Hello,

We supply joint modules to a large maker of classroom robots, and we need a standard-size metal-gear position servo for them: 100,000 a year. Our customer reopens the price every year and expects about 3 % off. Please aim for a works cost of 6.50 euros, and use bought parts in common sizes where you can, so that we can change suppliers.

At 6 V we need 1.29 N m at stall and 60 degrees in 0.14 s unloaded. It must hold 0.4 N m continuously, which is 1.6 kg on our 25 mm arm. Pupils block the arms, so short stalls are normal. We need at least 170 degrees of commanded travel and less than 1 degree of play. If a hand or a bad command turns the arm further, the servo must not lose its position. Our supply gives 3 A at most.

The servo sits in a 41.2 x 21 mm opening in a 2 mm plate, on four M4 screws spaced 49.5 x 10 mm. The shaft stands 10.2 mm from the middle of that pattern, on its long centre line. Stay within 62 mm overall length, 30 mm below the plate's top face and 25 mm above it with an arm fitted. The limit on mass is 70 g.

Our arms have the usual 25-tooth, 5.9 mm spline and an M3 screw. Pack one loose arm with each servo, for links at radii between 10 and 15 mm. Control is by 50 Hz pulses, neutral at 1520 microseconds, over a 300 mm lead with a three-way 2.54 mm socket. Classrooms are dry but dusty; stores and vans range from -20 to 60 C.

We understand that you have presses, lathes, mills, gear cutting, plastics and rubber moulding and electronics assembly, with partners for die casting, powder metal, heat treatment, grinding, plating and wire forming.

Regards,
Purchasing, joint modules

---

## What the arm asks of the motor

60 degrees in 0.14 s is 71.4 rpm. A motor that fits between the walls of a 21 mm opening is about 17 mm across. A brushed one of that size turns at 20,500 rpm, so the reduction is 20,500 / 71.4 = 287.

With 0.92 assumed for each of four greased stages, stall needs 1.29 / (287 x 0.72) = 6.2 mN m. The motor gives 6.7 mN m at 2.7 A, and about 6.3 at the 2.55 A left after the drop in lead and bridge.

The continuous 0.4 N m takes 2.55 x 0.4 / 1.29 = 0.79 A. In a 2.2 ohm winding that is 1.4 W of heat.

## Fitting 287:1 between the walls

| Choice | Taken | Weighed against it | Why it loses |
|---|---|---|---|
| Reduction | four spur stages | three spur stages | 6.6:1 each needs a 66-tooth last wheel, 26.4 mm across at module 0.4. With 10:42 last, the other two need 83 teeth, 20.8 mm at module 0.25, in a room 18.3 mm wide |
| | | four planetary stages | with three planets each, 12 planets and 4 suns, against 7 toothed pieces; the price decides |
| Motor | brushed, one H-bridge | brushless | a third half-bridge and commutation, for the same torque |
| Case | moulded nylon | die-cast aluminium | the case goes from about 14 to 28 g and the servo to 74 g, over the 70 g limit |
| Output support | two ball bearings | plain bores in the case | wear would let the last mesh open |

The stages are 12:61, 10:50, 10:35 and 13:42, together 287:1. Modules grow with the torque: 0.25, 0.3, 0.4 and 0.4.

## Two axles under one roof

Five axes in a row would not fit in 40.7 mm, so the train folds back on itself. The middle axle stands 11.3 mm from the output and the far axle another 9.2 mm on, directly above the motor.

The first and third gears share the middle axle. The second gear has to turn above the motor pinion, so its wheel is a top hat. Its hollow drum covers a tower that houses the motor pinion and carries the far axle. The tower is open on one side, where the first wheel enters.

Gears on different axles that overlap in plan stand about 0.5 mm apart, for end play and rock.

## Teeth and bearings at stall

The output gear's working radius is 8.63 mm, so the last mesh carries 1.29 / 0.00863 = 150 N. Estimated root bending is 170 MPa in the 3.3 mm wide output gear and 190 MPa in the 1.4 mm third wheel, and up to about 360 with the notch at the tooth root. Brass yields at 310, so both are quenched and tempered 42CrMo4, which yields above 650. Brass serves for the second wheel, whose teeth carry only 18 N, and cuts quickly. The pinions' teeth meet three to five times as often, so the second and third are case-hardened steel.

A 25 mm arm pulls 52 N at stall, but a link at 10.5 mm on the loose arm pulls 1.29 / 0.0105 = 123 N. It acts 8.55 mm above the middle of the upper bearing, and the bearings are 7.15 mm apart. The gear adds 150 / cos 24 = 164 N. Each bearing at its worst direction:

- Upper bearing, 6 x 10 x 3: 270 N from the arm plus 40 N from the gear, 310 N.
- Lower bearing, 5 x 9 x 3: 147 + 124 = 271 N.

Bearings of these sizes have static ratings of about 220 and 170 N, so stalls on a short link may dent them. On the 25 mm arm the lower one carries 62 + 124 = 186 N, still slightly above its rating. At the continuous 0.4 N m both loads are under 100 N.

The lower bearing sits in a recess under the gear and rides on a hollow nylon spigot. The spigot's foot bends at 271 x 1.5 / 9.8 = 41 MPa, not counting the notch at its sharp corner, which is still to be worked out.

## Knowing the angle, and ending the travel

A potentiometer hangs under the deck in line with the output. Its shaft rises through the spigot into a nylon key in the output gear. The key is tight on both, so the feedback adds no play.

Full command is 95 degrees each way and the potentiometer's track ends at 110. A 2 mm steel pin on the output gear meets a lug in the top cover at 100, 10 degrees before the track's end. At stall the pin presses with 1.29 / 0.0067 = 193 N. On a hollow 1.74 mm wide and 1.3 mm high that is 85 MPa, against about 110 that moist glass-filled nylon bears at room temperature, and less when warm.

## Pieces and how they are made

| Piece | Material | Process | What it asks of the shape |
|---|---|---|---|
| Top cover, middle case, bottom cover | PA6-GF30 | injection moulded | 0.5 degree draft, walls of about 1 mm |
| Horn | PA6-GF30 | injection moulded | spline open at one end |
| Potentiometer key | PA6 | injection moulded | straight pull |
| Output gear | 42CrMo4, bought quenched and tempered | turned, milled, reamed, broached, hobbed | a neck under the spline; the key's pocket and the pin's pilot hole cut in one holding |
| Third wheel | 42CrMo4, bought quenched and tempered | turned, broached, hobbed | toothed hole right through |
| Second wheel | brass C360 | turned, broached, hobbed | toothed hole right through |
| Second and third pinions | 16MnCr5 | turned, reamed, hobbed, case-hardened | teeth from end to end |
| First gear, motor pinion | MIM-8620, listed as 16MnCr5 | metal injection moulded, reamed | module 0.25 is finer than our hobs; the first gear is hardened |
| Axle bushes (3) | brass C360 | turned, knurled, reamed | countersunk ends |
| Control board | FR4 | etched, placed, reflowed, programmed | parts on one side |
| Grommet | NBR | moulded | core pin along the lead |
| Label | PET | die cut | flat |

Bought parts are the motor, potentiometer, two ball bearings, ground dowels for the axles and stop, screws, lead and socket.

## Board and lead

The board lies just inside the bottom cover, and the motor's tabs solder straight into it. Three thin wires reach the potentiometer, with slack to lift the board. The flat lead leaves low at the output end, through a grommet that the closing case squeezes onto it.

The amplifier on the board is programmed. A plain one would leave a stalled motor at 14 W, follow a bad command into the stop and draw up to 5.1 A in reversing. This one cuts a held stall to 0.79 A, holds every command within 95 degrees and brakes the motor before it reverses.

## Assembly and service

1. Press one bush and the far axle into the middle case. Fit the potentiometer and the motor from below and screw them down; a fixture sets the motor by its plus mark, since its two screws also fit the other way round.
2. Lower the first gear 0.45 mm off its axis, since the tower's top overhangs its teeth, then slide it into mesh and insert the middle axle.
3. Add the second gear, the output and the third gear, and grease them.
4. Lower the top cover straight down; countersunk bushes find the axles.
5. Solder in the board, seat the grommet and close the bottom with four long screws.

Those four screws also open the servo. The gears then lift out from above; the board needs unsoldering from the motor.

## Check against the brief

- **1.29 N m stall:** 1.30 by sum, with assumed efficiency; to be tested.
- **0.14 s per 60 degrees:** 0.14 if the motor keeps 20,500 rpm with the train attached; to be tested.
- **0.4 N m continuous:** motor temperature to be tested.
- **Short stalls:** missed by sum for the output bearings. The gear teeth hold by sum, at 360 MPa against 650; to be tested. There is no clutch, so stall is a short-time rating. On the 25 mm arm it takes the lower output bearing slightly above its static rating, and with a link at 10.5 mm both. The output bearings must be larger, rated above 310 and 271 N; fits and room are to be worked out, since an 11 mm bearing on the spigot would leave 0.2 mm of metal beside the stop pin's hole. A held stall makes 2.55² x 2.2 = 14 W, which could burn a pupil or start a fire: the amplifier cuts it to 0.79 A after a time to be found by test, adding up short stalls that leave the motor no time to cool.
- **Travel of 170 degrees:** met, 190.
- **Position kept if overturned:** by sum the lug's hollow bears the stall torque. The bending at the lug's root must be worked out before release; a harder push by hand is to be tested. The stop has no buffer, and a full-speed run into it can harm a lug or teeth. The amplifier therefore holds every command within 95 degrees. The 5 degrees between command and stop cover the likely offsets (2.7), but not all at their worst (6.3), so every servo is swept and its current checked at both ends.
- **Play under 1 degree:** about 0.85 estimated; to be tested.
- **3 A supply:** met by sum, with 2.55 A at stall. Reversing at full speed would draw a short, higher peak, nearly 2 x 2.55 = 5.1 A, as the motor's voltage adds to the supply's. The amplifier therefore shorts the motor first, until the potentiometer shows less than a tenth of full speed. The braking current stays in the bridge, and the supply then gives at most 1.1 x 2.55 = 2.8 A; to be tested.
- **70 g:** met, 60 g.
- **Room:** met. Length is 55 mm, or 57.2 with the loose arm pointing outward; depth below the plate's top face is 26.2 mm with screw heads; height above it is 20.8 mm with horn and screw.
- **Screws, shaft position, spline:** met, with holes on 49.5 x 10 mm, the shaft at 10.2 mm, 25 teeth on 5.9 mm and an M3 thread. M4 heads may be up to 8 mm across.
- **Opening:** the body, 40.7 x 20.5 mm, fits. The grommet stands out 4 mm, so the servo goes in tilted, lead end first; to be tested in the plate.
- **Loose arm:** radii met, with holes at 10.5 and 13.5 mm. There is also one at 7.5 mm, where stall would put about 380 N on the upper bearing from the arm alone; even a light link can be blocked, so this hole must be left out of the horn.
- **Pulses, lead, socket:** to be tested; the amplifier's pin order must be checked with its data sheet before boards are ordered. Neutral has to be programmed at 1520 microseconds. The model draws only about 40 mm of lead outside the grommet; 300 mm must be ordered.
- **Dust, -20 to 60 C:** to be tested. The seams overlap but have no seals.
- **Common bought sizes:** met for bearings, motor, stop pin, small screws and socket. An index hole in the motor's face would make it a special part, so the fixture sets it by its plus mark instead. The 7 and 11 mm axles, the 2 x 30 case screws and the potentiometer may have to be ordered specially.
- **6.50 euros:** not costed, nor is the 3 % off every year; both need a costing at 100,000 a year before release. The brushed motor, moulded case, free-cutting brass where it is strong enough and standard bearings serve it; the two tempered gears and the programmed amplifier add to it, and larger bearings will too.

The model that follows still has the small output bearings and the horn's holes at 7.5 mm. I will not release the servo until the bearings are replaced, those holes are left out, the bending of lug and spigot and the cost are worked out, and the amplifier's stall time is set by test.

design.py (build123d, millimetres) builds the pieces and their assembly, and ends with product, the parts list, where each made piece names the folder of its shop programs. Its other words: bodies: what moves as one, the first standing still; joins: how the copies of a body hold; joints: a tree, each at 0 in the pose drawn; stops: copies that meet at the end of a range; couples: gears, screws, belts and cables; cables: drawn only; order: each copy with the way it comes from, and how far; show: about six seconds of the product at work; beside: lies by the product; yearly: how many are made in a year; spec: the ratings, loads, sizes and flows of such a product; drives: what moves each axis; tools: tool points with their payload. Part 1 of 2:

FILE: design.py
"""Standard-size servo with four metal spur stages: 1.29 N m and 0.14 s per 60 degrees at 6 V."""

import math

from build123d import *


# ---- Case. x runs toward the output and the lead; levels count from the underside of the bottom cover.
CASE_L, CASE_W, CORNER_R = 40.7, 20.5, 1.0
DRAFT = 0.5
LEAN = math.tan(math.radians(DRAFT))
BOTTOM_H, MIDDLE_H = 3.7, 20.6
DECK = BOTTOM_H + MIDDLE_H  # level of the deck and of the upper seam
FOOT_L, FOOT_W = CASE_L - 2 * MIDDLE_H * LEAN, CASE_W - 2 * MIDDLE_H * LEAN  # the case at the lower seam
SEAM_BREAK, EDGE_R, SMALL_R, LEAD_IN = 0.15, 0.3, 0.2, 0.3
LIP_PLAY, LOWER_LIP_PLAY = 0.05, 0.1  # a side; the upper lip lines up the axles, and the skirt round it gives
SCREW_X, SCREW_Y = 18.1, 8.0
SCREW_D, SCREW_PITCH, SCREW_HEAD_D, SCREW_HEAD_H = 2.0, 0.6, 3.5, 1.7
CASE_SCREW_L, CASE_SCREW_THREAD, POT_SCREW_L = 30, 8, 5
SCREW_CLEAR, SCREW_PILOT = 2.2, 1.6
POST_R = 2.0  # round each case screw
ROOM_R, FLOOR_R = 0.7, 0.25  # inside corners, upright and along the floors

# ---- Gear train: module, teeth and profile shift; 20 degree involutes, greased, 287:1 in all
PRESSURE_ANGLE, BACKLASH = 20, 0.02
MOTOR_PINION = (0.25, 12, 0.3)
WHEEL_1, PINION_1 = (0.25, 61, 0.0), (0.3, 10, 0.4)
WHEEL_2, PINION_2 = (0.3, 50, 0.3), (0.4, 10, 0.4)
WHEEL_3, PINION_3 = (0.4, 35, 0.15), (0.4, 13, 0.35)
OUTPUT_WHEEL = (0.4, 42, 0.45)  # at stall the roots bend at 170 MPa here and 190 in the third wheel, up to 360 with the notch, against a yield over 650
OUTPUT_X, OUTPUT_CENTRES, TRAIN_CENTRES = 10.2, 11.3, 9.2  # working centre distances of the shifted pairs
MIDDLE_X = OUTPUT_X - OUTPUT_CENTRES
FAR_X = MIDDLE_X - TRAIN_CENTRES
AXLE_D, BUSH_BORE, GEAR_BORE = 1.495, 1.5, 1.52  # a ground 1.5 h6 pin: a push fit in the bushes, a running fit in the gears
BORE_CHAMFER, TOOTH_CHAMFER = 0.15, 0.15  # on the gears' bores and on the pinions' free ends
MIDDLE_AXLE_L, FAR_AXLE_L = 11, 7
BUSH_D, BUSH_L, BUSH_PRESS = 3.2, 1.5, 0.03  # knurled outside
FLOAT, END_PLAY = 0.05, 0.1  # between the pieces on an axle, and under its bush in the top cover
GEAR_GAP = 0.5  # between gears that overlap in plan; end play and rock take 0.35 of it at most
AXLE_PRESS = 0.015  # of the far axle in the tower
WHEEL_1_T, WHEEL_2_T, WHEEL_3_T = 0.8, 1.0, 1.4
PINION_1_L, PINION_2_L, PINION_3_L = 2.8, 3.3, 5.2
STUB_2, STUB_3 = (4.4, 3.3), (5.6, 4.6)  # turned-down teeth of a pinion, and the wheel's bore before broaching
STUB_PRESS, STEEL_STUB_PRESS = 0.03, 0.015  # in the brass second wheel, and in the third, whose steel is twice as stiff
DISH_D, DISH_DEPTH = 6.8, 0.1  # round the pinion's end in the third wheel
DRUM_D, DRUM_H = 9.6, 4.8
DRUM_BORE, DRUM_TOP = 8.0, 1.4
MOTOR_PINION_L, MOTOR_PINION_PRESS = 2.0, 0.02  # pressed on, flush with the shaft's end
DECK_BUSH_Z = DECK + 0.5 - BUSH_L
GEAR_1_Z = DECK_BUSH_Z + BUSH_L + FLOAT
GEAR_3_Z = GEAR_1_Z + PINION_1_L + FLOAT
GEAR_2_Z = GEAR_3_Z - GEAR_GAP - WHEEL_2_T
PINION_2_Z = GEAR_2_Z + DRUM_H - DRUM_TOP
COVER_BUSH_Z = GEAR_3_Z + PINION_3_L + END_PLAY
FAR_AXLE_Z = COVER_BUSH_Z + BUSH_L - END_PLAY - FAR_AXLE_L
MOTOR_PINION_Z = DECK + 0.1

# ---- Output gear, from the underside of its hub
OUTPUT_Z = DECK + 1.8
HUB_D, HUB_H = 11, 1.6
OUTPUT_FACE, RIM_CHAMFER = 3.3, 0.25
SHOULDER_D, SHOULDER_TOP = 7.2, 7.0
OUTPUT_PLAY = 0.15  # along the axis
UPPER_BEARING_Z = OUTPUT_Z + SHOULDER_TOP + OUTPUT_PLAY
JOURNAL_TOP = 11.2
SPLINE_TEETH, SPLINE_D, SPLINE_ROOT, SPLINE_LAND = 25, 5.9, 5.4, 0.12  # 25T servo horn spline: straight V serrations
SPLINE_L, SPLINE_NECK_D = 3.4, 5.3  # the grooves run out into the neck
SPLINE_CHAMFER, OUTPUT_H = 0.6, 15.6
HORN_THREAD, HORN_THREAD_L, HORN_DRILL, HORN_DRILL_L = 3, 5, 2.5, 7.0  # M3 horn screw, depth
UPPER_BEARING, LOWER_BEARING = (6, 10, 3), (5, 9, 3)  # MR106ZZ and MR95ZZ: bore, outside, width
BEARING_PRESS, COVER_PRESS = 0.01, 0.04  # of the lower bearing in steel and of the upper in nylon
JOURNAL_PLAY, SPIGOT_PLAY = 0.01, 0.02  # in the upper and in the lower bearing
RING_T = 0.65  # of a bearing's inner ring
BEARING_RELIEF = (7.0, 0.2)  # keeps gear and cover off the bearings' inner rings
KEY_L, KEY_W, KEY_R, KEY_H = 5.0, 4.0, 1.1, 2.0  # pocket of the nylon key that drives the potentiometer
KEY_PRESS, KEY_GRIP = 0.04, 0.03  # of the key in its pocket, and on the potentiometer's flats
KEY_WINDOW_L, KEY_RELIEF = 3.2, (2.4, 0.15)  # the key's cheeks are relieved outside, so that they spring
STOP_R, STOP_D, STOP_L, STOP_OVER, STOP_HOLE = 6.7, 2, 5, 0.01, 1.995  # a hardened m6 dowel, at its upper size, pressed into a hole reamed under size
STOP_DEPTH, STOP_DRILL = 3.1, 1.6  # it stands on the shoulder that the reamer leaves
TRAVEL, OVERTRAVEL = 95, 5  # each way from neutral to full command, and from there on to the stop
STOP_ANGLE = TRAVEL + OVERTRAVEL

# ---- Top cover, from the upper seam
COVER_H, STEP_H, PLATFORM_H = 9.1, 9.8, 11.2
PLATFORM_R, STEP_X, SLOPE_X, SLOPE_L = 9.5, -19.7, -15.6, 1.5
PLATFORM_BEVEL = 0.85
BOSSES = ((13.4, 12.3), (10.9, 13.5))  # diameter and height of the two steps round the output
SHAFT_HOLE = 6.3
EAR_SPAN, EAR_W, EAR_Z, EAR_T, EAR_R = 55, 19, 0.2, 2.5, 1.2
MOUNT_X, MOUNT_Y, MOUNT_D, MOUNT_SLOT = 49.5, 10, 4.5, 2.7  # standard servo mount, holes on 49.5 x 10
RIB_W, RIB_H, RIB_TIP_H = 1.2, 1.5, 0.15
COVE, COVE_W = 0.25, 18.4  # where an ear grows out of the wall
LABEL_X, LABEL_L, LABEL_W, LABEL_R, LABEL_T = -4.65, 15.5, 15.3, 1.0, 0.2
LABEL_RECESS, LABEL_GAP = 0.15, 0.15
COVER_WALL, COVER_ROOF, SKIRT = 1.1, 1.2, 0.8
GEAR_ROOM_R = 9.3
BEARING_HOUSING_D, BUSH_BOSS_D = 12.4, 5.2
BUSH_PROUD, FAR_BUSH_PROUD = 0.1, 0.3  # of their bosses; the third wheel runs under the far one
LUG_T, LUG_R, LUG_GAP, LUG_CRADLE = 1.8, 5.4, 0.4, 0.5  # the two stop lugs, hollowed to the pin: 85 MPa at stall
BUTTRESS_W, BUTTRESS_L = 1.2, 2.6  # at the roof, behind each lug and in line with the pin

# ---- Middle case, from the lower seam
LIP_H, LIP_T = 0.9, 0.9
PANEL_W, PANEL_DEPTH = 18.2, 0.1  # shallow panel on the motor end
MIDDLE_WALL, DECK_T = 1.4, 1.8
PARTITION_T, LEDGE_X, LEDGE_Y = 1.3, 12, 7.3
TOWER_D, TOWER_H, TOWER_ROOM_H, TOWER_BOSS_D = 7.0, 3.6, 2.4, 3.4
TOWER_BITE_R = 8.15  # room for the first wheel
SPIGOT_FOOT_D = 5.8  # under the lower bearing's inner ring
POT_BOSS_D = 4.0
MOTOR_GAP, MOTOR_NOSE_PLAY, POT_NOSE_PLAY = 0.15, 0.02, 0.05  # round the motor's can, and on the two noses; the motor's sets the first mesh
PASSAGE_D, PASSAGE_WAIST_Z = 2.1, 16  # the screws' passages are narrowest where their two core pins meet

# ---- Bottom cover
FLOOR_T, BOTTOM_WALL = 1.1, 1.05
LOWER_LIP_T, LOWER_LIP_H = 0.6, 0.6  # stands inside the middle case
LIP_GAP_W = PARTITION_T + 2 * LOWER_LIP_PLAY  # where the lip passes the partition and the ribs

# ---- Motor, from its front face
MOTOR_D, MOTOR_L, MOTOR_SHAFT_D, MOTOR_SHAFT_L = 17, 18, 1.5, 3.9
MOTOR_NOSE_D, MOTOR_NOSE_H, MOTOR_TAIL_H = 5.0, 1.3, 1.2
MOTOR_SCREW_Y, MOTOR_SCREW_D, MOTOR_SCREW_L, MOTOR_SCREW_CLEAR, MOTOR_TAP_L = 5.5, 1.6, 4, 1.8, 3
BRUSH_CAP_D, BRUSH_CAP_H = 15.6, 0.4  # the plastic end, where it stands out of the steel can
TAB_Y, TAB_W, TAB_T, TAB_L = 6.0, 1.5, 0.3, 2.3  # a fixture sets the plus tab at -y
ARMATURE_D, ARMATURE_L, AIR_GAP = 11.6, 11, 0.3
MOTOR_Z = DECK - DECK_T
VOLTS, STALL_AMPS = 6, 2.7

# ---- Potentiometer, from its seat under the deck
POT_W, POT_H, POT_NOSE_D, POT_NOSE_H, POT_SHAFT_D = 11, 5, 5.0, 1.2, 3.0
POT_EAR_X, POT_EAR_W, POT_EAR_T = -8.0, 4.4, 1.0
POT_PIN_Y, POT_PIN_PITCH, POT_PIN_L = -3.5, 2.5, 2.5
POT_SHAFT_L, POT_FLAT_L, POT_FLATS = 8.6, 2.2, 2.0  # at the middle of the track the flats lie along x

# ---- Board, parts downward
BOARD_X0, BOARD_X1, BOARD_W, BOARD_T, BOARD_Z = -18.1, 15.0, 16.2, 0.8, 3.1  # 0.6 under the motor's brush cap, 1.0 under its can
BOARD_PLAY = 0.2  # over the ribs of the bottom cover
BOARD_CORNERS = (3.6, 0.8)  # bevels at the motor end, where they pass the screw posts, and at the lead's end
BOARD_TAIL_HOLE, TAB_HOLE = 5.4, 1.8
LEAD_PAD_X, LEAD_PAD_PITCH, LEAD_HOLE = 12.0, 2.54, 0.9
POT_PAD_X, POT_PAD_Y, POT_PAD_PITCH, POT_HOLE = 6.5, 6.9, 2.0, 0.7

# ---- Grommet, lead and socket
CORE_D, POT_WIRE_D = 1.4, 0.8
LEAD_Z = BOTTOM_H - 1.0
NECK_W, NECK_H, NECK_SQUEEZE = 5.8, 3.0, 0.35  # the closed case squeezes the neck onto the lead
NOTCH_W, NOTCH_H = NECK_W - NECK_SQUEEZE, NECK_H - NECK_SQUEEZE
FLANGE_W, FLANGE_H, FLANGE_T = 7.6, 3.2, 1.0
COLLAR_W, COLLAR_H, COLLAR_T, BOOT_L = 7.0, 3.8, 1.0, 3.0
SOCKET_L, SOCKET_W, SOCKET_H, SOCKET_PITCH = 14, 7.9, 2.7, 2.54  # three-way JR servo socket
SOCKET_X = 64

# ---- Four-armed horn and its screw, which come loose with the servo; from the end of its hub
HORN_R, HORN_TIP_R, HORN_ROOT_W, HORN_ARM_Z, HORN_ARM_T = 19.5, 2.2, 9.0, 4.0, 2.2
HORN_HOLE_D, HORN_HOLE_R, HORN_HOLE_PITCH, HORN_HOLES = 1.3, 7.5, 3, 4
HORN_HUB_D, HORN_H, HORN_WELL_D = 8.6, 6.5, 6.2
HORN_SOCKET, HORN_WEB, HORN_SCREW_CLEAR = 3.5, 1.2, 3.2  # 25T servo horn spline and M3 screw
HORN_PRESS, HORN_CREST_PLAY = 0.015, 0.05  # a push fit: tight on the flanks of each tooth, clear on both diameters
HORN_SCREW_L, HORN_SCREW_HEAD_D, HORN_SCREW_HEAD_H = 5, 5.6, 2.4
HORN_AT, HORN_SCREW_AT = (22, 33, 0), (12, 22, HORN_SCREW_HEAD_H)

UP = (Align.CENTER, Align.CENTER, Align.MIN)
DOWN = (Align.CENTER, Align.CENTER, Align.MAX)
SCREW_PLACES = [(sx * SCREW_X, sy * SCREW_Y) for sx in (-1, 1) for sy in (-1, 1)]
PARTITION_X = FAR_X + MOTOR_D / 2 + MOTOR_GAP + FLOAT + PARTITION_T / 2
ROOM_L, ROOM_W = FOOT_L - 2 * BOTTOM_WALL, FOOT_W - 2 * BOTTOM_WALL  # inside, at the lower seam
BOARD_HALF = [(BOARD_X1, BOARD_W / 2 - BOARD_CORNERS[1]), (BOARD_X1 - BOARD_CORNERS[1], BOARD_W / 2), (BOARD_X0 + BOARD_CORNERS[0], BOARD_W / 2), (BOARD_X0, BOARD_W / 2 - BOARD_CORNERS[0])]
BOARD_OUTLINE = BOARD_HALF + [(x, -y) for x, y in reversed(BOARD_HALF)]
TAB_PADS = [(FAR_X, TAB_Y), (FAR_X, -TAB_Y)]
LEAD_PADS = [(LEAD_PAD_X, k * LEAD_PAD_PITCH) for k in (1, 0, -1)]  # ground, plus, signal
POT_PADS = [(POT_PAD_X + k * POT_PAD_PITCH, POT_PAD_Y) for k in (-1, 0, 1)]
POT_PINS = [(k * POT_PIN_PITCH, POT_PIN_Y) for k in (-1, 0, 1)]


def polar(r, angle):
    return r * math.cos(angle), r * math.sin(angle)


def serration(outer_d, inner_d, thinner=0.0):
    """Corners of the spline's outline, four a tooth from one on +x, with its straight flanks drawn between two diameters."""
    pitch = 2 * math.pi / SPLINE_TEETH
    spread = (pitch * SPLINE_ROOT / 2 - 2 * SPLINE_LAND) / (SPLINE_D - SPLINE_ROOT)
    half = lambda d: (SPLINE_LAND - thinner + (SPLINE_D - d) * spread) / d
    return [polar(d / 2, k * pitch + side * half(d)) for k in range(SPLINE_TEETH) for d, side in ((inner_d, -1), (outer_d, -1), (outer_d, 1), (inner_d, 1))]


def tip_d(gear):
    module, teeth, shift = gear
    return module * (teeth + 2 + 2 * shift)


def root_d(gear):
    module, teeth, shift = gear
    return module * (teeth - 2.5 + 2 * shift)


def half_tooth(gear, r):
    """Half the angle that an involute tooth fills at radius r."""
    module, teeth, shift = gear
    alpha, pitch_r = math.radians(PRESSURE_ANGLE), module * teeth / 2
    there = math.acos(min(1, pitch_r * math.cos(alpha) / r))
    thickness = module * (math.pi / 2 + 2 * shift * math.tan(alpha)) - BACKLASH
    return thickness / (2 * pitch_r) + math.tan(alpha) - alpha - math.tan(there) + there


def toothed(gear, outer_d=None, inner_d=None, thinner=0.0):
    """A gear's outline with a tooth on +x; between outer_d and inner_d, if they are given."""
    module, teeth, _ = gear
    top, foot = (outer_d or tip_d(gear)) / 2, (inner_d or root_d(gear)) / 2
    start = max(foot, module * teeth / 2 * math.cos(math.radians(PRESSURE_ANGLE)))
    pitch, edges = 2 * math.pi / teeth, []
    for k in range(teeth):
        at = lambda r, side, turn=k: polar(r, turn * pitch + side * (half_tooth(gear, r) - thinner / (2 * r)))
        for side in (-1, 1):
            edges.append(Edge.make_three_point_arc(at(start, side), at((start + top) / 2, side), at(top, side)))
            if start > foot:
                edges.append(Edge.make_line(at(foot, side), at(start, side)))
        edges.append(Edge.make_three_point_arc(at(top, -1), at(top, 0), at(top, 1)))
        edges.append(Edge.make_three_point_arc(at(foot, 1), polar(foot, (k + 0.5) * pitch), at(foot, -1, k + 1)))
    face = Face(Wire(edges))
    return face if face.normal_at().Z > 0 else -face


def section(points):
    """A half section (radius, z), to be revolved about z."""
    return Face(Wire.make_polygon([(r, 0, z) for r, z in points]))


def bore(diameter, length, lead_in):
    """A through bore up from z = 0, countersunk at both ends."""
    r = diameter / 2
    return Solid.revolve(section([(0, 0), (r + lead_in, 0), (r, lead_in), (r, length - lead_in), (r + lead_in, length), (0, length)]), 360, Axis.Z)


def room_outline(length, width, corner_r):
    """The inside of a case piece, between the four screw posts."""
    with BuildSketch(mode=Mode.PRIVATE) as outline:
        Rectangle(length, width)
        with GridLocations(2 * (SCREW_X + POST_R), 2 * (SCREW_Y + POST_R), 2, 2):
            RectangleRounded(4 * POST_R, 4 * POST_R, POST_R, mode=Mode.SUBTRACT)
        fillet(outline.vertices().filter_by(lambda v: abs(v.X) > length / 2 - 0.01 or abs(v.Y) > width / 2 - 0.01), corner_r)
    return outline.sketch


def drafted(outline, z0, z1):
    """The outline extruded from level z0 to z1, narrowing by the draft angle on its way."""
    way = math.copysign(1, z1 - z0)
    prism = Solid.extrude(outline.face().moved(Pos(0, 0, z0)), (0, 0, z1 - z0))
    walls = [face for face in prism.faces() if abs(face.normal_at().Z) < 0.5]
    return prism.draft(walls, Plane((0, 0, z0), z_dir=(0, 0, way)), DRAFT)


def room(length, width, z0, z1, corner_r=ROOM_R):
    """The hollow of a case piece, open at level z0 and rounded into its floor at z1."""
    hollow = drafted(room_outline(length, width, corner_r), z0, z1)
    return hollow.fillet(FLOOR_R, hollow.edges().group_by(Axis.Z)[-1 if z1 > z0 else 0])


def platform_outline(x0, radius):
    """Square at x0, round about the output."""
    with BuildSketch(mode=Mode.PRIVATE) as outline:
        with Locations((OUTPUT_X, 0)):
            Rectangle(OUTPUT_X - x0, 2 * radius, align=(Align.MAX, Align.CENTER))
            Circle(radius)
        fillet(outline.vertices().group_by(Axis.X)[0], 0.4)
    return outline.sketch


def make_top_cover():
    ceiling, attic = COVER_H - COVER_WALL, PLATFORM_H - COVER_ROOF
    seat_z, lug_z = UPPER_BEARING_Z - DECK, OUTPUT_Z + HUB_H + OUTPUT_FACE + LUG_GAP - DECK
    bush_z, post_z, ear_top = COVER_BUSH_Z - DECK, LIP_H + 0.1, EAR_Z + EAR_T
    with BuildPart() as cover:
        with BuildSketch():
            RectangleRounded(CASE_L, CASE_W, CORNER_R)
        extrude(amount=COVER_H, taper=DRAFT)
        fillet(cover.edges().group_by(Axis.Z)[-1], EDGE_R)

        # mounting ears, each with two open holes, a rib and a blend into the wall
        with BuildSketch(Plane.XY.offset(EAR_Z)):
            RectangleRounded(EAR_SPAN, EAR_W, EAR_R)
            with GridLocations(MOUNT_X, MOUNT_Y, 2, 2):
                Circle(MOUNT_D / 2, mode=Mode.SUBTRACT)
            with GridLocations(EAR_SPAN, MOUNT_Y, 2, 2):
                Rectangle(EAR_SPAN - MOUNT_X, MOUNT_SLOT, mode=Mode.SUBTRACT)
        ears = extrude(amount=EAR_T, mode=Mode.PRIVATE)
        add(ears.fillet(SMALL_R, ears.edges().group_by(Axis.Z)[-1]))
        root = CASE_L / 2 - ear_top * LEAN
        with BuildSketch(Plane.XZ):
            with BuildLine():
                cove = RadiusArc((root + COVE, ear_top), (root - COVE * LEAN, ear_top + COVE), EDGE_R)
                Polyline(cove @ 0, (0, ear_top), (0, ear_top + COVE), cove @ 1)
            make_face()
            mirror(about=Plane.YZ)
        extrude(amount=COVE_W / 2, both=True)
        rib = [(EAR_SPAN / 2 - EDGE_R, EAR_Z), (EAR_SPAN / 2 - EDGE_R, ear_top + RIB_TIP_H), (CASE_L / 2 - SMALL_R, ear_top + RIB_H)]
        with BuildSketch(Plane.XZ):
            Polygon(*rib, *[(-x, z) for x, z in reversed(rib)], align=None)
        ribs = extrude(amount=RIB_W / 2, both=True, mode=Mode.PRIVATE)
        add(ribs.fillet(SMALL_R, ribs.edges().filter_by(Plane.XZ).filter_by(lambda e: e.center().Z > ear_top)))

        # bevelled platform, which slopes down to a low step at the motor end
        with BuildSketch(Plane.XY.offset(COVER_H)):
            add(platform_outline(STEP_X, PLATFORM_R))
        extrude(amount=PLATFORM_H - COVER_H)
        with BuildSketch(Plane.YZ.offset(OUTPUT_X)) as bevel:
            with Locations((PLATFORM_R, PLATFORM_H), (-PLATFORM_R, PLATFORM_H)):
                RegularPolygon(PLATFORM_BEVEL, 4)
        extrude(amount=-CASE_L, mode=Mode.SUBTRACT)
        revolve(Plane.YZ.offset(OUTPUT_X) * bevel.sketch_local.faces().sort_by(Axis.X)[0], Axis((OUTPUT_X, 0, 0), (0, 0, 1)), 180, mode=Mode.SUBTRACT)
        with BuildSketch(Plane.XZ):
            Polygon((-CASE_L, STEP_H), (SLOPE_X, STEP_H), (SLOPE_X + SLOPE_L, PLATFORM_H), (-CASE_L, PLATFORM_H), align=None)
        extrude(amount=CASE_W, both=True, mode=Mode.SUBTRACT)
        fillet(cover.edges().filter_by(lambda e: e.bounding_box().min.Z > STEP_H - 0.01 and abs(e.center().X - OUTPUT_X) > 0.01), EDGE_R)
        with BuildSketch(Plane.XY.offset(PLATFORM_H)):
            with Locations((LABEL_X, 0)):
                RectangleRounded(LABEL_L + 2 * LABEL_GAP, LABEL_W + 2 * LABEL_GAP, LABEL_R + LABEL_GAP)
        extrude(amount=-LABEL_RECESS, mode=Mode.SUBTRACT)

        # stepped boss round the output
        for diameter, height in BOSSES:
            with Locations((OUTPUT_X, 0, PLATFORM_H)):
                Cylinder(diameter / 2, height - PLATFORM_H, align=UP)
            fillet(cover.edges().group_by(Axis.Z)[-1], EDGE_R)
            fillet(cover.edges().filter_by(GeomType.CIRCLE).filter_by(lambda e: abs(e.radius - diameter / 2) < 0.01).sort_by(Axis.Z)[0], SEAM_BREAK)

        # gear room, with a rebate for the lip of the middle case
        add(room(CASE_L - 2 * COVER_WALL, CASE_W - 2 * COVER_WALL, 0, ceiling), mode=Mode.SUBTRACT)
        with Locations((OUTPUT_X, 0)):
            Cone(GEAR_ROOM_R + ceiling * LEAN, GEAR_ROOM_R, ceiling, align=UP, mode=Mode.SUBTRACT)
        with BuildSketch():
            RectangleRounded(CASE_L - 2 * SKIRT, CASE_W - 2 * SKIRT, CORNER_R - EDGE_R)
        extrude(amount=post_z, mode=Mode.SUBTRACT)
        with BuildSketch(Plane.XY.offset(ceiling)):
            add(platform_outline(SLOPE_X + SLOPE_L + EDGE_R, PLATFORM_R - COVER_ROOF))
        extrude(amount=attic - ceiling, mode=Mode.SUBTRACT)

        # stop lugs, which run into the side walls: the pin on the output gear meets one past full command, before the potentiometer's end
        with BuildSketch(Plane.XY.offset(attic)):
            with Locations((OUTPUT_X, 0)):
                for side in (-1, 1):
                    with Locations(Rot(0, 0, side * STOP_ANGLE) * Pos((LUG_R + CASE_W / 2) / 2, side * (STOP_D + LUG_T - LUG_CRADLE) / 2)):
                        Rectangle(CASE_W / 2 - LUG_R, LUG_T + LUG_CRADLE)
                    with Locations(Rot(0, 0, side * STOP_ANGLE) * Pos(STOP_R, 0)):
                        Circle((STOP_D + STOP_OVER) / 2, mode=Mode.SUBTRACT)
            Rectangle(CASE_L, 2 * GEAR_ROOM_R, mode=Mode.INTERSECT)
        extrude(amount=lug_z - attic)

        # a buttress behind each lug, sloped to clear the third wheel
        for side in (-1, 1):
            back = side * (STOP_D / 2 + LUG_T)
            with BuildSketch(Pos(OUTPUT_X, 0) * Rot(0, 0, side * STOP_ANGLE) * Plane.YZ.offset(STOP_R).location):
                Polygon((back, lug_z), (back + side * BUTTRESS_L, attic), (back, attic), align=None)
            extrude(amount=BUTTRESS_W / 2, both=True)

        # seats of the upper bearing and of the two axle bushes
        with Locations((OUTPUT_X, 0, seat_z)):
            Cylinder(BEARING_HOUSING_D / 2, attic - seat_z, align=UP)
            Cylinder((UPPER_BEARING[1] - COVER_PRESS) / 2, UPPER_BEARING[2], align=UP, mode=Mode.SUBTRACT)
            Cone(UPPER_BEARING[1] / 2 + LEAD_IN, (UPPER_BEARING[1] - COVER_PRESS) / 2, LEAD_IN, align=UP, mode=Mode.SUBTRACT)
            Cylinder(UPPER_BEARING[1] / 2 - 0.8, UPPER_BEARING[2] + BEARING_RELIEF[1], align=UP, mode=Mode.SUBTRACT)
            Cylinder(SHAFT_HOLE / 2, COVER_H, align=UP, mode=Mode.SUBTRACT)
        for x, proud in ((MIDDLE_X, BUSH_PROUD), (FAR_X, FAR_BUSH_PROUD)):
            with Locations((x, 0, bush_z + proud)):
                Cylinder(BUSH_BOSS_D / 2, attic - bush_z - proud, align=UP)
                Cylinder(BUSH_D / 2, BUSH_L - proud, align=UP, mode=Mode.SUBTRACT)
                Cone(BUSH_D / 2 + LEAD_IN / 2, BUSH_D / 2, LEAD_IN, align=UP, mode=Mode.SUBTRACT)

        # pilot holes of the case screws
        with Locations(*[(x, y, post_z) for x, y in SCREW_PLACES]):
            Cylinder(SCREW_PILOT / 2, ceiling - post_z, align=UP, mode=Mode.SUBTRACT)
            Cone(SCREW_CLEAR / 2, SCREW_PILOT / 2, SCREW_PITCH, align=UP, mode=Mode.SUBTRACT)
    return cover.part


def make_middle_case():
    under = MIDDLE_H - DECK_T
    ledge_z = BOARD_Z + BOARD_T - BOTTOM_H
    lip_l, lip_w = CASE_L - 2 * (SKIRT + LIP_PLAY), CASE_W - 2 * (SKIRT + LIP_PLAY)
    bush_z = DECK_BUSH_Z - BOTTOM_H
    axle_z = FAR_AXLE_Z - BOTTOM_H
    spigot_z = OUTPUT_Z - BOTTOM_H
    can_r, motor_seat, pot_seat = MOTOR_D / 2 + MOTOR_GAP, (MOTOR_NOSE_D + MOTOR_NOSE_PLAY) / 2, (POT_NOSE_D + POT_NOSE_PLAY) / 2
    pot_boss_x, pot_boss_z = OUTPUT_X + POT_EAR_X, under - POT_H + POT_EAR_T
    with BuildPart() as case:
        with BuildSketch(mode=Mode.PRIVATE) as outside:
            RectangleRounded(CASE_L, CASE_W, CORNER_R)
        add(drafted(outside.sketch, MIDDLE_H, 0))
        chamfer(case.edges().group_by(Axis.Z)[-1] + case.edges().group_by(Axis.Z)[0], SEAM_BREAK)
        with BuildSketch(Plane.XZ):
            Polygon((-CASE_L, 0), (PANEL_DEPTH - FOOT_L / 2, 0), (PANEL_DEPTH - CASE_L / 2, MIDDLE_H), (-CASE_L, MIDDLE_H), align=None)
        extrude(amount=PANEL_W / 2, both=True, mode=Mode.SUBTRACT)

        # lip that locates the top cover, with a pad round each screw
        with BuildSketch(Plane.XY.offset(MIDDLE_H)):
            RectangleRounded(lip_l, lip_w, CORNER_R - EDGE_R)
        extrude(amount=LIP_H)
        chamfer(case.edges().group_by(Axis.Z)[-1], SEAM_BREAK)
        with BuildSketch(Plane.XY.offset(MIDDLE_H)):
            add(room_outline(lip_l - 2 * LIP_T, lip_w - 2 * LIP_T, EDGE_R))
        extrude(amount=LIP_H, mode=Mode.SUBTRACT)

        # room for motor, potentiometer and board
        add(room(ROOM_L, ROOM_W, 0, under), mode=Mode.SUBTRACT)
        with Locations((FAR_X, 0)):
            Cone(can_r + under * LEAN, can_r, under - EDGE_R, align=UP, mode=Mode.SUBTRACT)

        # partition and two ribs; the board lies against their ends
        rib_end = CASE_W / 2 - MIDDLE_WALL / 2
        for x, y0, y1 in ((PARTITION_X, -rib_end, rib_end), (LEDGE_X, LEDGE_Y, rib_end), (LEDGE_X, -rib_end, -LEDGE_Y)):
            with BuildSketch(mode=Mode.PRIVATE) as rib:
                with Locations((x, (y0 + y1) / 2)):
                    Rectangle(PARTITION_T, y1 - y0)
            add(drafted(rib.sketch, under, ledge_z))

        # boss for the potentiometer's screw, tied to the partition
        with Locations((pot_boss_x, 0, pot_boss_z)):
            Cone(POT_BOSS_D / 2, POT_BOSS_D / 2 + 0.1, under - pot_boss_z, align=UP)
        with Locations((PARTITION_X, 0, under)):
            Box(pot_boss_x - PARTITION_X, 0.9, 2.8, align=(Align.MIN, Align.CENTER, Align.MAX))
        with Locations((pot_boss_x, 0, pot_boss_z)):
            Cylinder(SCREW_PILOT / 2, POT_SCREW_L - POT_EAR_T + 0.7, align=UP, mode=Mode.SUBTRACT)
            Cone(SCREW_CLEAR / 2, SCREW_PILOT / 2, SCREW_PITCH, align=UP, mode=Mode.SUBTRACT)

        # tower over the motor pinion, open toward the first wheel; its top carries the far axle
        with Locations((FAR_X, 0, MIDDLE_H)):
            Cone(TOWER_D / 2, TOWER_D / 2 - 0.1, TOWER_H, align=UP)
        with Locations((MIDDLE_X, 0, MIDDLE_H)):
            Cone(TOWER_BITE_R, TOWER_BITE_R + 0.1, TOWER_H, align=UP, mode=Mode.SUBTRACT)
        with Locations((FAR_X, 0, MIDDLE_H + TOWER_ROOM_H)):
            Cylinder(TOWER_BOSS_D / 2, PINION_2_Z - FLOAT - DECK - TOWER_ROOM_H, align=UP)
        with Locations((FAR_X, 0, under)):
            Cylinder(motor_seat, DECK_T, align=UP, mode=Mode.SUBTRACT)
            Cone(motor_seat + LEAD_IN, motor_seat, LEAD_IN, align=UP, mode=Mode.SUBTRACT)
            with GridLocations(0, 2 * MOTOR_SCREW_Y, 1, 2):
                Cylinder(MOTOR_SCREW_CLEAR / 2, DECK_T, align=UP, mode=Mode.SUBTRACT)
        with Locations((FAR_X, 0, MIDDLE_H)):
            Cone(motor_seat, motor_seat - 0.1, TOWER_ROOM_H, align=UP, mode=Mode.SUBTRACT)
        with Locations((FAR_X, 0, axle_z)):
            Cylinder((AXLE_D - AXLE_PRESS) / 2, FAR_AXLE_L, align=UP, mode=Mode.SUBTRACT)
        with Locations((FAR_X, 0, PINION_2_Z - FLOAT - BOTTOM_H)):
            Cone((AXLE_D - AXLE_PRESS) / 2, AXLE_D / 2 + LEAD_IN / 2, LEAD_IN, align=DOWN, mode=Mode.SUBTRACT)

        # seat of the middle axle's bush
        with Locations((MIDDLE_X, 0, MIDDLE_H)):
            Cylinder(BUSH_BOSS_D / 2, bush_z + BUSH_L - BUSH_PROUD - MIDDLE_H, align=UP)
        with Locations((MIDDLE_X, 0, bush_z)):
            Cylinder(BUSH_D / 2, BUSH_L, align=UP, mode=Mode.SUBTRACT)
        with Locations((MIDDLE_X, 0, bush_z + BUSH_L - BUSH_PROUD)):
            Cone(BUSH_D / 2, BUSH_D / 2 + LEAD_IN / 2, LEAD_IN, align=DOWN, mode=Mode.SUBTRACT)

        # hollow spigot for the lower bearing; the potentiometer's nose is piloted under it
        with Locations((OUTPUT_X, 0, MIDDLE_H)):
            Cylinder(SPIGOT_FOOT_D / 2, spigot_z - MIDDLE_H, align=UP)
        with Locations((OUTPUT_X, 0, spigot_z)):
            Cylinder((LOWER_BEARING[0] - SPIGOT_PLAY) / 2, LOWER_BEARING[2] - 0.1, align=UP)
        chamfer(case.edges().filter_by(GeomType.CIRCLE).filter_by(lambda e: e.arc_center.X > 0).group_by(Axis.Z)[-1], LEAD_IN)
        with Locations((OUTPUT_X, 0, under)):
            Cone(POT_SHAFT_D / 2 + 0.2, POT_SHAFT_D / 2 + 0.1, spigot_z + LOWER_BEARING[2] - under, align=UP, mode=Mode.SUBTRACT)
            Cylinder(pot_seat, POT_NOSE_H - 0.2, align=UP, mode=Mode.SUBTRACT)
            Cone(pot_seat + LEAD_IN, pot_seat, LEAD_IN, align=UP, mode=Mode.SUBTRACT)

        # passages of the case screws, and the upper part of the grommet's notch
        with Locations(*[(x, y, PASSAGE_WAIST_Z) for x, y in SCREW_PLACES]):
            waist, upper = PASSAGE_D / 2, MIDDLE_H + LIP_H - PASSAGE_WAIST_Z
            Cone(waist + PASSAGE_WAIST_Z * LEAN, waist, PASSAGE_WAIST_Z, align=DOWN, mode=Mode.SUBTRACT)
            Cone(waist, waist + upper * LEAN, upper, align=UP, mode=Mode.SUBTRACT)
        with Locations((FOOT_L / 2, 0, LEAD_Z - BOTTOM_H)):
            Box(2 * MIDDLE_WALL, NOTCH_W, NOTCH_H, mode=Mode.SUBTRACT)
    return case.part


def make_bottom_cover():
    lip_l, lip_w = ROOM_L - 2 * LOWER_LIP_PLAY, ROOM_W - 2 * LOWER_LIP_PLAY
    top = BOTTOM_H + LOWER_LIP_H
    with BuildPart() as cover:
        with BuildSketch(mode=Mode.PRIVATE) as outside:
            RectangleRounded(FOOT_L, FOOT_W, CORNER_R - MIDDLE_H * LEAN)
        add(drafted(outside.sketch, BOTTOM_H, 0))
        fillet(cover.edges().group_by(Axis.Z)[0], EDGE_R)

        # a lip along each wall, between the screw posts, with gaps for the partition and the ribs of the middle case
        with BuildSketch(Plane.XY.offset(BOTTOM_H)):
            Rectangle(lip_l, 2 * (SCREW_Y - POST_R - ROOM_R))
            Rectangle(2 * (SCREW_X - POST_R - ROOM_R), lip_w)
            with Locations((PARTITION_X, 0), (LEDGE_X, 0)):
                Rectangle(LIP_GAP_W, FOOT_W, mode=Mode.SUBTRACT)
        extrude(amount=LOWER_LIP_H)
        chamfer(cover.edges().group_by(Axis.Z)[-1], SEAM_BREAK)
        add(room(lip_l - 2 * LOWER_LIP_T, lip_w - 2 * LOWER_LIP_T, top, FLOOR_T, EDGE_R), mode=Mode.SUBTRACT)

        # four ribs that keep the board from sinking
        with BuildSketch(Plane.XY.offset(FLOOR_T)):
            with Locations(*[(x, side * (LEDGE_Y + lip_w / 2) / 2) for x in (PARTITION_X, LEDGE_X) for side in (-1, 1)]):
                Rectangle(0.8, lip_w / 2 - LEDGE_Y)
        extrude(amount=BOARD_Z - BOARD_PLAY - FLOOR_T)

        with Locations(*SCREW_PLACES):
            Cylinder(SCREW_CLEAR / 2, top, align=UP, mode=Mode.SUBTRACT)
            Cone(SCREW_CLEAR / 2 + 0.2, SCREW_CLEAR / 2, LEAD_IN, align=UP, mode=Mode.SUBTRACT)

        # notch for the grommet's neck, and a pocket for its flange
        with Locations((FOOT_L / 2, 0, LEAD_Z - NOTCH_H / 2)):
            Box(2 * MIDDLE_WALL, NOTCH_W, top, align=UP, mode=Mode.SUBTRACT)
        with Locations((ROOM_L / 2, 0, FLOOR_T)):
            Box(2 * FLANGE_T, FLANGE_W + 0.2, top, align=(Align.MAX, Align.CENTER, Align.MIN), mode=Mode.SUBTRACT)
    return cover.part


def make_label():
    with BuildPart() as label:
        with BuildSketch():
            RectangleRounded(LABEL_L, LABEL_W, LABEL_R)
        extrude(amount=LABEL_T)
    return label.part


def make_grommet():
    """Along +x from the outer face of the wall."""
    wall = (FOOT_L - ROOM_L) / 2 + 0.05
    with BuildPart() as grommet:
        for x, length, width, height in ((-wall - FLANGE_T, FLANGE_T, FLANGE_W, FLANGE_H), (-wall, wall, NECK_W, NECK_H), (0, COLLAR_T, COLLAR_W, COLLAR_H)):
            with BuildSketch(Plane.YZ.offset(x)):
                RectangleRounded(width, height, EDGE_R)
            extrude(amount=length)
        with BuildSketch(Plane.YZ.offset(COLLAR_T)):
            RectangleRounded(COLLAR_W - 0.6, COLLAR_H - 0.4, 0.6)
        with BuildSketch(Plane.YZ.offset(COLLAR_T + BOOT_L)):
            RectangleRounded(NECK_W, NECK_H, 0.6)
        loft()
        with BuildSketch(Plane.YZ):
            SlotOverall(3 * CORE_D, CORE_D)
        extrude(amount=COLLAR_T + BOOT_L, both=True, mode=Mode.SUBTRACT)
    return grommet.part


def make_output_gear():
    rim, face_top = tip_d(OUTPUT_WHEEL) / 2, HUB_H + OUTPUT_FACE
    recess, depth, journal = (LOWER_BEARING[1] - BEARING_PRESS) / 2, LOWER_BEARING[2], (UPPER_BEARING[0] - JOURNAL_PLAY) / 2
    floor = depth + BEARING_RELIEF[1]
    spline_z, neck = OUTPUT_H - SPLINE_L, SPLINE_NECK_D / 2
    with BuildPart() as gear:
        revolve(section([
            (0, floor), (BEARING_RELIEF[0] / 2, floor), (BEARING_RELIEF[0] / 2, depth), (recess, depth), (recess, LEAD_IN), (recess + LEAD_IN, 0),
            (HUB_D / 2 - 0.2, 0), (HUB_D / 2, 0.2), (HUB_D / 2, HUB_H),
            (rim - RIM_CHAMFER, HUB_H), (rim + RIM_CHAMFER, HUB_H + 2 * RIM_CHAMFER), (rim + RIM_CHAMFER, face_top - 2 * RIM_CHAMFER), (rim - RIM_CHAMFER, face_top),
            (SHOULDER_D / 2, face_top), (SHOULDER_D / 2, SHOULDER_TOP), (journal, SHOULDER_TOP), (journal, JOURNAL_TOP),
            (neck, JOURNAL_TOP + journal - neck), (neck, spline_z), (SPLINE_D / 2, spline_z),
            (SPLINE_D / 2, OUTPUT_H - SPLINE_CHAMFER), (SPLINE_D / 2 - SPLINE_CHAMFER, OUTPUT_H), (HORN_THREAD / 2 + 0.1, OUTPUT_H),
            (HORN_THREAD / 2, OUTPUT_H - 0.1), (HORN_THREAD / 2, OUTPUT_H - HORN_THREAD_L), (HORN_DRILL / 2, OUTPUT_H - HORN_THREAD_L),
            (HORN_DRILL / 2, OUTPUT_H - HORN_DRILL_L), (0, OUTPUT_H - HORN_DRILL_L - 0.3 * HORN_DRILL)]), Axis.Z)
        with BuildSketch(Plane.XY.offset(HUB_H)):
            Circle(rim + 2)
            add(toothed(OUTPUT_WHEEL), mode=Mode.SUBTRACT)
        extrude(amount=OUTPUT_FACE, mode=Mode.SUBTRACT)
        with BuildSketch(Plane.XY.offset(spline_z)):
            Circle(SPLINE_D)
            Polygon(*serration(SPLINE_D + FLOAT, SPLINE_ROOT), align=None, mode=Mode.SUBTRACT)
        extrude(amount=SPLINE_L, mode=Mode.SUBTRACT)

        # the key's pocket points at the stop pin, which puts neutral midway between the stops
        with BuildSketch(Plane.XY.offset(floor)):
            RectangleRounded(KEY_L, KEY_W, KEY_R)
        extrude(amount=KEY_H, mode=Mode.SUBTRACT)
        with Locations((STOP_R, 0, face_top)):
            Cylinder(STOP_DRILL / 2, OUTPUT_FACE, align=DOWN, mode=Mode.SUBTRACT)
            Cylinder(STOP_HOLE / 2, STOP_DEPTH, align=DOWN, mode=Mode.SUBTRACT)
            Cone(STOP_HOLE / 2, STOP_HOLE / 2 + BORE_CHAMFER, BORE_CHAMFER, align=DOWN, mode=Mode.SUBTRACT)
    return gear.part


def make_potentiometer_key():
    """Tight in the output gear and on the potentiometer's flats, so that the feedback has no play."""
    with BuildPart() as key:
        with BuildSketch():
            RectangleRounded(KEY_L + KEY_PRESS, KEY_W + KEY_PRESS, KEY_R + KEY_PRESS / 2)
        extrude(amount=KEY_H)
        chamfer(key.edges().group_by(Axis.Z)[-1], LEAD_IN)
        with BuildSketch():
            Rectangle(KEY_WINDOW_L, POT_FLATS - KEY_GRIP)
        extrude(amount=KEY_H, mode=Mode.SUBTRACT)
        chamfer(key.faces().sort_by(Axis.Z)[0].inner_wires()[0].edges(), LEAD_IN)
        with BuildSketch():
            with GridLocations(0, KEY_W, 1, 2):
                Rectangle(KEY_RELIEF[0], 2 * KEY_RELIEF[1])
        extrude(amount=KEY_H, mode=Mode.SUBTRACT)
    return key.part


def pinion(gear, length, stub, stub_l):
    """Teeth from end to end; over stub_l from z = 0 they are turned down and chamfered to go into the wheel."""
    r, stub_r = tip_d(gear) / 2, stub[0] / 2
    with BuildPart() as part:
        revolve(section([(0, 0), (stub_r - LEAD_IN, 0), (stub_r, LEAD_IN), (stub_r, stub_l), (r + TOOTH_CHAMFER, stub_l),
                         (r + TOOTH_CHAMFER, length - 2 * TOOTH_CHAMFER), (r - TOOTH_CHAMFER, length), (0, length)]), Axis.Z)
        extrude(toothed(gear), amount=length, mode=Mode.INTERSECT)
        add(bore(GEAR_BORE, length, BORE_CHAMFER), mode=Mode.SUBTRACT)
    return part.part


def stub_hole(gear, stub, press=STUB_PRESS):
    """The broached hole that takes a pinion's turned-down teeth."""
    return toothed(gear, stub[0] - press, stub[1], press)


def make_first_gear():
    """Wheel and pinion in one."""
    with BuildPart() as gear:
        extrude(toothed(WHEEL_1), amount=WHEEL_1_T)
        extrude(toothed(PINION_1), amount=PINION_1_L)
        add(bore(GEAR_BORE, PINION_1_L, BORE_CHAMFER), mode=Mode.SUBTRACT)
    return gear.part


def make_second_wheel():
    """A top hat: the drum covers the tower."""
    with BuildPart() as wheel:
        extrude(toothed(WHEEL_2), amount=WHEEL_2_T)
        Cylinder(DRUM_D / 2, DRUM_H, align=UP)
        chamfer(wheel.edges().group_by(Axis.Z)[-1], LEAD_IN)
        Cylinder(DRUM_BORE / 2, DRUM_H - DRUM_TOP, align=UP, mode=Mode.SUBTRACT)
        extrude(stub_hole(PINION_2, STUB_2), amount=DRUM_H, mode=Mode.SUBTRACT)
        with Locations((0, 0, DRUM_H)):
            Cone(0, STUB_2[1] / 2 + LEAD_IN, STUB_2[1] / 2 + LEAD_IN, align=DOWN, mode=Mode.SUBTRACT)
    return wheel.part


def make_second_pinion():
    return pinion(PINION_2, PINION_2_L, STUB_2, DRUM_TOP)


def make_third_wheel():
    with BuildPart() as wheel:
        with BuildSketch():
            add(toothed(WHEEL_3))
            add(stub_hole(PINION_3, STUB_3, STEEL_STUB_PRESS), mode=Mode.SUBTRACT)
        extrude(amount=WHEEL_3_T)
        Cone(STUB_3[1] / 2 + LEAD_IN, 0, STUB_3[1] / 2 + LEAD_IN, align=UP, mode=Mode.SUBTRACT)
        with Locations((0, 0, WHEEL_3_T)):
            Cylinder(DISH_D / 2, DISH_DEPTH, align=DOWN, mode=Mode.SUBTRACT)
    return wheel.part


def make_third_pinion():
    return pinion(PINION_3, PINION_3_L, STUB_3, WHEEL_3_T)


def make_motor_pinion():
    with BuildPart() as part:
        extrude(toothed(MOTOR_PINION), amount=MOTOR_PINION_L)
        add(bore(MOTOR_SHAFT_D - MOTOR_PINION_PRESS, MOTOR_PINION_L, BORE_CHAMFER), mode=Mode.SUBTRACT)
    return part.part


def make_axle_bush():
    with BuildPart() as bush:
        Cylinder((BUSH_D + BUSH_PRESS) / 2, BUSH_L, align=UP)
        chamfer(bush.edges().filter_by(GeomType.CIRCLE), SEAM_BREAK)
        add(bore(BUSH_BORE, BUSH_L, LEAD_IN), mode=Mode.SUBTRACT)
    return bush.part

def make_horn():
    tip = HORN_R - HORN_TIP_R
    with BuildPart() as horn:
        with BuildSketch(Plane.XY.offset(HORN_ARM_Z)) as arms:
            with PolarLocations(0, 4):
                Polygon((0, -HORN_ROOT_W / 2), (tip, -HORN_TIP_R), (tip, HORN_TIP_R), (0, HORN_ROOT_W / 2), align=None)
            with PolarLocations(tip, 4):
                Circle(HORN_TIP_R)
            fillet(arms.vertices().sort_by_distance((0, 0, 0))[:4], 1.2)
            for k in range(HORN_HOLES):
                with PolarLocations(HORN_HOLE_R + k * HORN_HOLE_PITCH, 4):
                    Circle(HORN_HOLE_D / 2, mode=Mode.SUBTRACT)
        extrude(amount=HORN_ARM_T)
        fillet(horn.faces().sort_by(Axis.Z)[-1].outer_wire().edges(), EDGE_R)
        Cone(HORN_HUB_D / 2 - 0.1, HORN_HUB_D / 2, HORN_ARM_Z, align=UP)
        with Locations((0, 0, HORN_ARM_Z)):
            Cylinder(HORN_HUB_D / 2, HORN_H - HORN_ARM_Z, align=UP)
        with BuildSketch():
            Polygon(*serration(SPLINE_D + HORN_CREST_PLAY, SPLINE_ROOT + HORN_CREST_PLAY, HORN_PRESS), align=None)
        extrude(amount=HORN_SOCKET, mode=Mode.SUBTRACT)
        Cone(SPLINE_D / 2 + LEAD_IN, SPLINE_ROOT / 2 - 0.1, 2 * LEAD_IN, align=UP, mode=Mode.SUBTRACT)
        Cylinder(HORN_SCREW_CLEAR / 2, HORN_H, align=UP, mode=Mode.SUBTRACT)
        with Locations((0, 0, HORN_SOCKET + HORN_WEB)):
            Cylinder(HORN_WELL_D / 2, HORN_H, align=UP, mode=Mode.SUBTRACT)
    return horn.part


def make_board():
    """Its parts stand on +z; it lies in the case with that side down."""
    with BuildPart() as board:
        with BuildSketch():
            Polygon(*BOARD_OUTLINE, align=None)
            with Locations((FAR_X, 0)):
                Circle(BOARD_TAIL_HOLE / 2, mode=Mode.SUBTRACT)
            for places, diameter in ((TAB_PADS, TAB_HOLE), (LEAD_PADS, LEAD_HOLE), (POT_PADS, POT_HOLE)):
                with Locations(*places):
                    Circle(diameter / 2, mode=Mode.SUBTRACT)
        extrude(amount=BOARD_T)
    return board.part


# ---- Bought parts


def make_motor():
    """Steel can with its magnets and brush cap; the front face is z = 0."""
    with BuildPart() as can:
        Cylinder(MOTOR_D / 2, MOTOR_L - BRUSH_CAP_H, align=DOWN)
        fillet(can.edges().group_by(Axis.Z)[-1], 0.6)
        Cylinder(BRUSH_CAP_D / 2, MOTOR_L, align=DOWN)
        Cylinder(MOTOR_NOSE_D / 2, MOTOR_NOSE_H, align=UP)
        chamfer(can.edges().group_by(Axis.Z)[-1], LEAD_IN)
        with Locations((0, 0, -MOTOR_L)):
            Cylinder(MOTOR_NOSE_D / 2, MOTOR_TAIL_H, align=DOWN)
            with GridLocations(0, 2 * TAB_Y, 1, 2):
                Box(TAB_W, TAB_T, TAB_L, align=DOWN)
        with Locations((0, 0, -MOTOR_L / 2)):
            Cylinder(ARMATURE_D / 2 + AIR_GAP, ARMATURE_L + 2 * FLOAT, mode=Mode.SUBTRACT)
        with Locations((0, 0, -MOTOR_L)):
            Cylinder(MOTOR_SHAFT_D / 2 + 0.02, MOTOR_L + MOTOR_NOSE_H, align=UP, mode=Mode.SUBTRACT)
        with GridLocations(0, 2 * MOTOR_SCREW_Y, 1, 2):
            Cylinder(MOTOR_SCREW_D / 2, MOTOR_TAP_L, align=DOWN, mode=Mode.SUBTRACT)
    return can.part


def make_motor_rotor():
    with BuildPart() as rotor:
        with Locations((0, 0, FLOAT - MOTOR_L)):
            Cylinder(MOTOR_SHAFT_D / 2, MOTOR_L + MOTOR_SHAFT_L - FLOAT, align=UP)
        chamfer(rotor.edges().group_by(Axis.Z)[-1], SEAM_BREAK)
        with Locations((0, 0, -MOTOR_L / 2)):
            Cylinder(ARMATURE_D / 2, ARMATURE_L)
    return rotor.part


def make_potentiometer():
    """The face that bears under the deck is z = 0."""
    with BuildPart() as body:
        with BuildSketch():
            RectangleRounded(POT_W, POT_W, 1.0)
        extrude(amount=-POT_H)
        Cylinder(POT_NOSE_D / 2, POT_NOSE_H - 0.3, align=UP)
        with BuildSketch(Plane.XY.offset(-POT_H)):
            SlotCenterPoint((POT_EAR_X / 2, 0), (POT_EAR_X, 0), POT_EAR_W)
            with Locations((POT_EAR_X, 0)):
                Circle(SCREW_CLEAR / 2, mode=Mode.SUBTRACT)
        extrude(amount=POT_EAR_T)
        with Locations(*[(x, y, -POT_H) for x, y in POT_PINS]):
            Box(0.8, 0.3, POT_PIN_L, align=DOWN)
        with Locations((0, 0, -POT_H + POT_EAR_T)):
            Cylinder(POT_SHAFT_D / 2 + 0.03, POT_H + POT_NOSE_H, align=UP, mode=Mode.SUBTRACT)
            Cylinder(POT_W / 2 - 1.3, 1.5 + 2 * FLOAT, align=UP, mode=Mode.SUBTRACT)
    return body.part


def make_potentiometer_shaft():
    with BuildPart() as shaft:
        with Locations((0, 0, -POT_H + POT_EAR_T + FLOAT)):
            Cylinder(POT_W / 2 - 1.5, 1.5, align=UP)
            Cylinder(POT_SHAFT_D / 2, POT_H - POT_EAR_T - FLOAT + POT_SHAFT_L, align=UP)
        with Locations((0, 0, POT_SHAFT_L)):
            with GridLocations(0, POT_FLATS + POT_SHAFT_D, 1, 2):
                Box(POT_SHAFT_D, POT_SHAFT_D, POT_FLAT_L, align=DOWN, mode=Mode.SUBTRACT)
        chamfer(shaft.edges().group_by(Axis.Z)[-1], LEAD_IN)
    return shaft.part


def ring(bore, outside, width):
    with BuildPart() as part:
        Cylinder(outside / 2, width, align=UP)
        Cylinder(bore / 2, width, align=UP, mode=Mode.SUBTRACT)
        chamfer(part.edges().filter_by(GeomType.CIRCLE), 0.1)
    return part.part


def make_inner_ring(bearing):
    bore, _, width = bearing
    return ring(bore, bore + 2 * RING_T, width)


def make_outer_ring(bearing):
    """With its balls and the shields, which lie back from the faces."""
    bore, outside, width = bearing
    with BuildPart() as part:
        add(ring(bore + 2 * RING_T + 0.1, outside, width))
        with Locations((0, 0, 0), (0, 0, width)):
            Cylinder(outside / 2 - RING_T, 0.5, mode=Mode.SUBTRACT)
    return part.part


def make_pin(diameter, length):
    with BuildPart() as pin:
        Cylinder(diameter / 2, length, align=UP)
        chamfer(pin.edges().filter_by(GeomType.CIRCLE), diameter / 10)
    return pin.part


def make_screw(diameter, length, head_d, head_h):
    """Pan head with a cross recess; the head bears on z = 0."""
    with BuildPart() as screw:
        Cylinder(head_d / 2, head_h, align=UP)
        fillet(screw.edges().group_by(Axis.Z)[-1], 0.35 * head_h)
        Cylinder(diameter / 2, length, align=DOWN)
        chamfer(screw.edges().group_by(Axis.Z)[0], diameter / 8)
        for plane in (Plane.XZ, Plane.YZ):
            with BuildSketch(plane):
                Polygon((-0.3 * head_d, head_h), (-0.1 * head_d, 0.3 * head_h), (0.1 * head_d, 0.3 * head_h), (0.3 * head_d, head_h), align=None)
            extrude(amount=diameter / 8, both=True, mode=Mode.SUBTRACT)
    return screw.part


def make_socket():
    """Along +x from where the cores go in; two bevels key it."""
    with BuildPart() as socket:
        Box(SOCKET_L, SOCKET_W, SOCKET_H, align=(Align.MIN, Align.CENTER, Align.MIN))
        chamfer(socket.edges().filter_by(Axis.X).group_by(Axis.Z)[0], 0.6)
        for y in (-SOCKET_PITCH, 0, SOCKET_PITCH):
            with Locations((0, y, SOCKET_H / 2)):
                Box(6, CORE_D + 0.4, CORE_D + 0.4, mode=Mode.SUBTRACT)
            with Locations((SOCKET_L, y, SOCKET_H / 2)):
                Box(12, 0.9, 0.9, mode=Mode.SUBTRACT)
            with Locations((SOCKET_L / 2 + 1, y, SOCKET_H)):
                Box(3, 1.5, 0.8, mode=Mode.SUBTRACT)
    return socket.part


def in_mesh(angle, gear, other, toward):
    """The angle of the other gear, which stands in the direction toward, when the gear stands at angle."""
    return toward + 180 + 180 / other[1] - (angle - toward) * gear[1] / other[1]


GEAR_3_ANGLE = in_mesh(0, OUTPUT_WHEEL, PINION_3, 180) % (360 / PINION_3[1])
GEAR_2_ANGLE = in_mesh(GEAR_3_ANGLE, WHEEL_3, PINION_2, 180) % (360 / PINION_2[1])
GEAR_1_ANGLE = in_mesh(GEAR_2_ANGLE, WHEEL_2, PINION_1, 0) % (360 / PINION_1[1])
MOTOR_ANGLE = in_mesh(GEAR_1_ANGLE, WHEEL_1, MOTOR_PINION, 180) % (360 / MOTOR_PINION[1])


def point(x, y, level):
    """The servo stands on its screw heads."""
    return [x, y, SCREW_HEAD_H + level]


def place(x, y, level, angle=0, flipped=False):
    return Location(point(x, y, level), (180 * flipped, 0, angle))


if __name__ == "__main__":
    bush = make_axle_bush()
    case_screw = make_screw(SCREW_D, CASE_SCREW_L, SCREW_HEAD_D, SCREW_HEAD_H)
    motor_screw = make_screw(MOTOR_SCREW_D, MOTOR_SCREW_L, 3.2, 1.3)
    assembly = Compound(children=[
        place(0, 0, BOTTOM_H) * make_middle_case(),  # Middle case-1
        place(0, 0, DECK) * make_top_cover(),  # Top cover-1
        place(0, 0, 0) * make_bottom_cover(),  # Bottom cover-1
        place(LABEL_X, 0, DECK + PLATFORM_H - LABEL_RECESS) * make_label(),  # Label-1
        *[place(x, y, 0, flipped=True) * case_screw for x, y in SCREW_PLACES],  # Case screw
        place(FAR_X, 0, MOTOR_Z) * make_motor(),  # Motor-1
        place(FAR_X, 0, MOTOR_Z, MOTOR_ANGLE) * make_motor_rotor(),  # Motor rotor-1
        *[place(FAR_X, y, DECK) * motor_screw for y in (-MOTOR_SCREW_Y, MOTOR_SCREW_Y)],  # Motor screw
        place(FAR_X, 0, MOTOR_PINION_Z, MOTOR_ANGLE) * make_motor_pinion(),  # Motor pinion-1
        place(MIDDLE_X, 0, GEAR_1_Z, GEAR_1_ANGLE) * make_first_gear(),  # First gear-1
        place(FAR_X, 0, GEAR_2_Z, GEAR_2_ANGLE) * make_second_wheel(),  # Second wheel-1
        place(FAR_X, 0, PINION_2_Z, GEAR_2_ANGLE) * make_second_pinion(),  # Second pinion-1
        place(MIDDLE_X, 0, GEAR_3_Z + PINION_3_L - WHEEL_3_T, GEAR_3_ANGLE) * make_third_wheel(),  # Third wheel-1
        place(MIDDLE_X, 0, GEAR_3_Z + PINION_3_L, -GEAR_3_ANGLE, flipped=True) * make_third_pinion(),  # Third pinion-1
        place(OUTPUT_X, 0, OUTPUT_Z) * make_output_gear(),  # Output gear-1
        place(OUTPUT_X, 0, OUTPUT_Z + LOWER_BEARING[2] + BEARING_RELIEF[1]) * make_potentiometer_key(),  # Potentiometer key-1
        place(OUTPUT_X + STOP_R, 0, OUTPUT_Z + HUB_H + OUTPUT_FACE - STOP_DEPTH) * make_pin(STOP_D + STOP_OVER, STOP_L),  # Stop pin-1
        place(MIDDLE_X, 0, DECK_BUSH_Z) * make_pin(AXLE_D, MIDDLE_AXLE_L),  # Middle axle-1
        place(FAR_X, 0, FAR_AXLE_Z) * make_pin(AXLE_D, FAR_AXLE_L),  # Far axle-1
        *[place(x, 0, z) * bush for x, z in ((MIDDLE_X, DECK_BUSH_Z), (MIDDLE_X, COVER_BUSH_Z), (FAR_X, COVER_BUSH_Z))],  # Axle bush
        place(OUTPUT_X, 0, UPPER_BEARING_Z) * make_inner_ring(UPPER_BEARING),  # Upper bearing inner ring-1
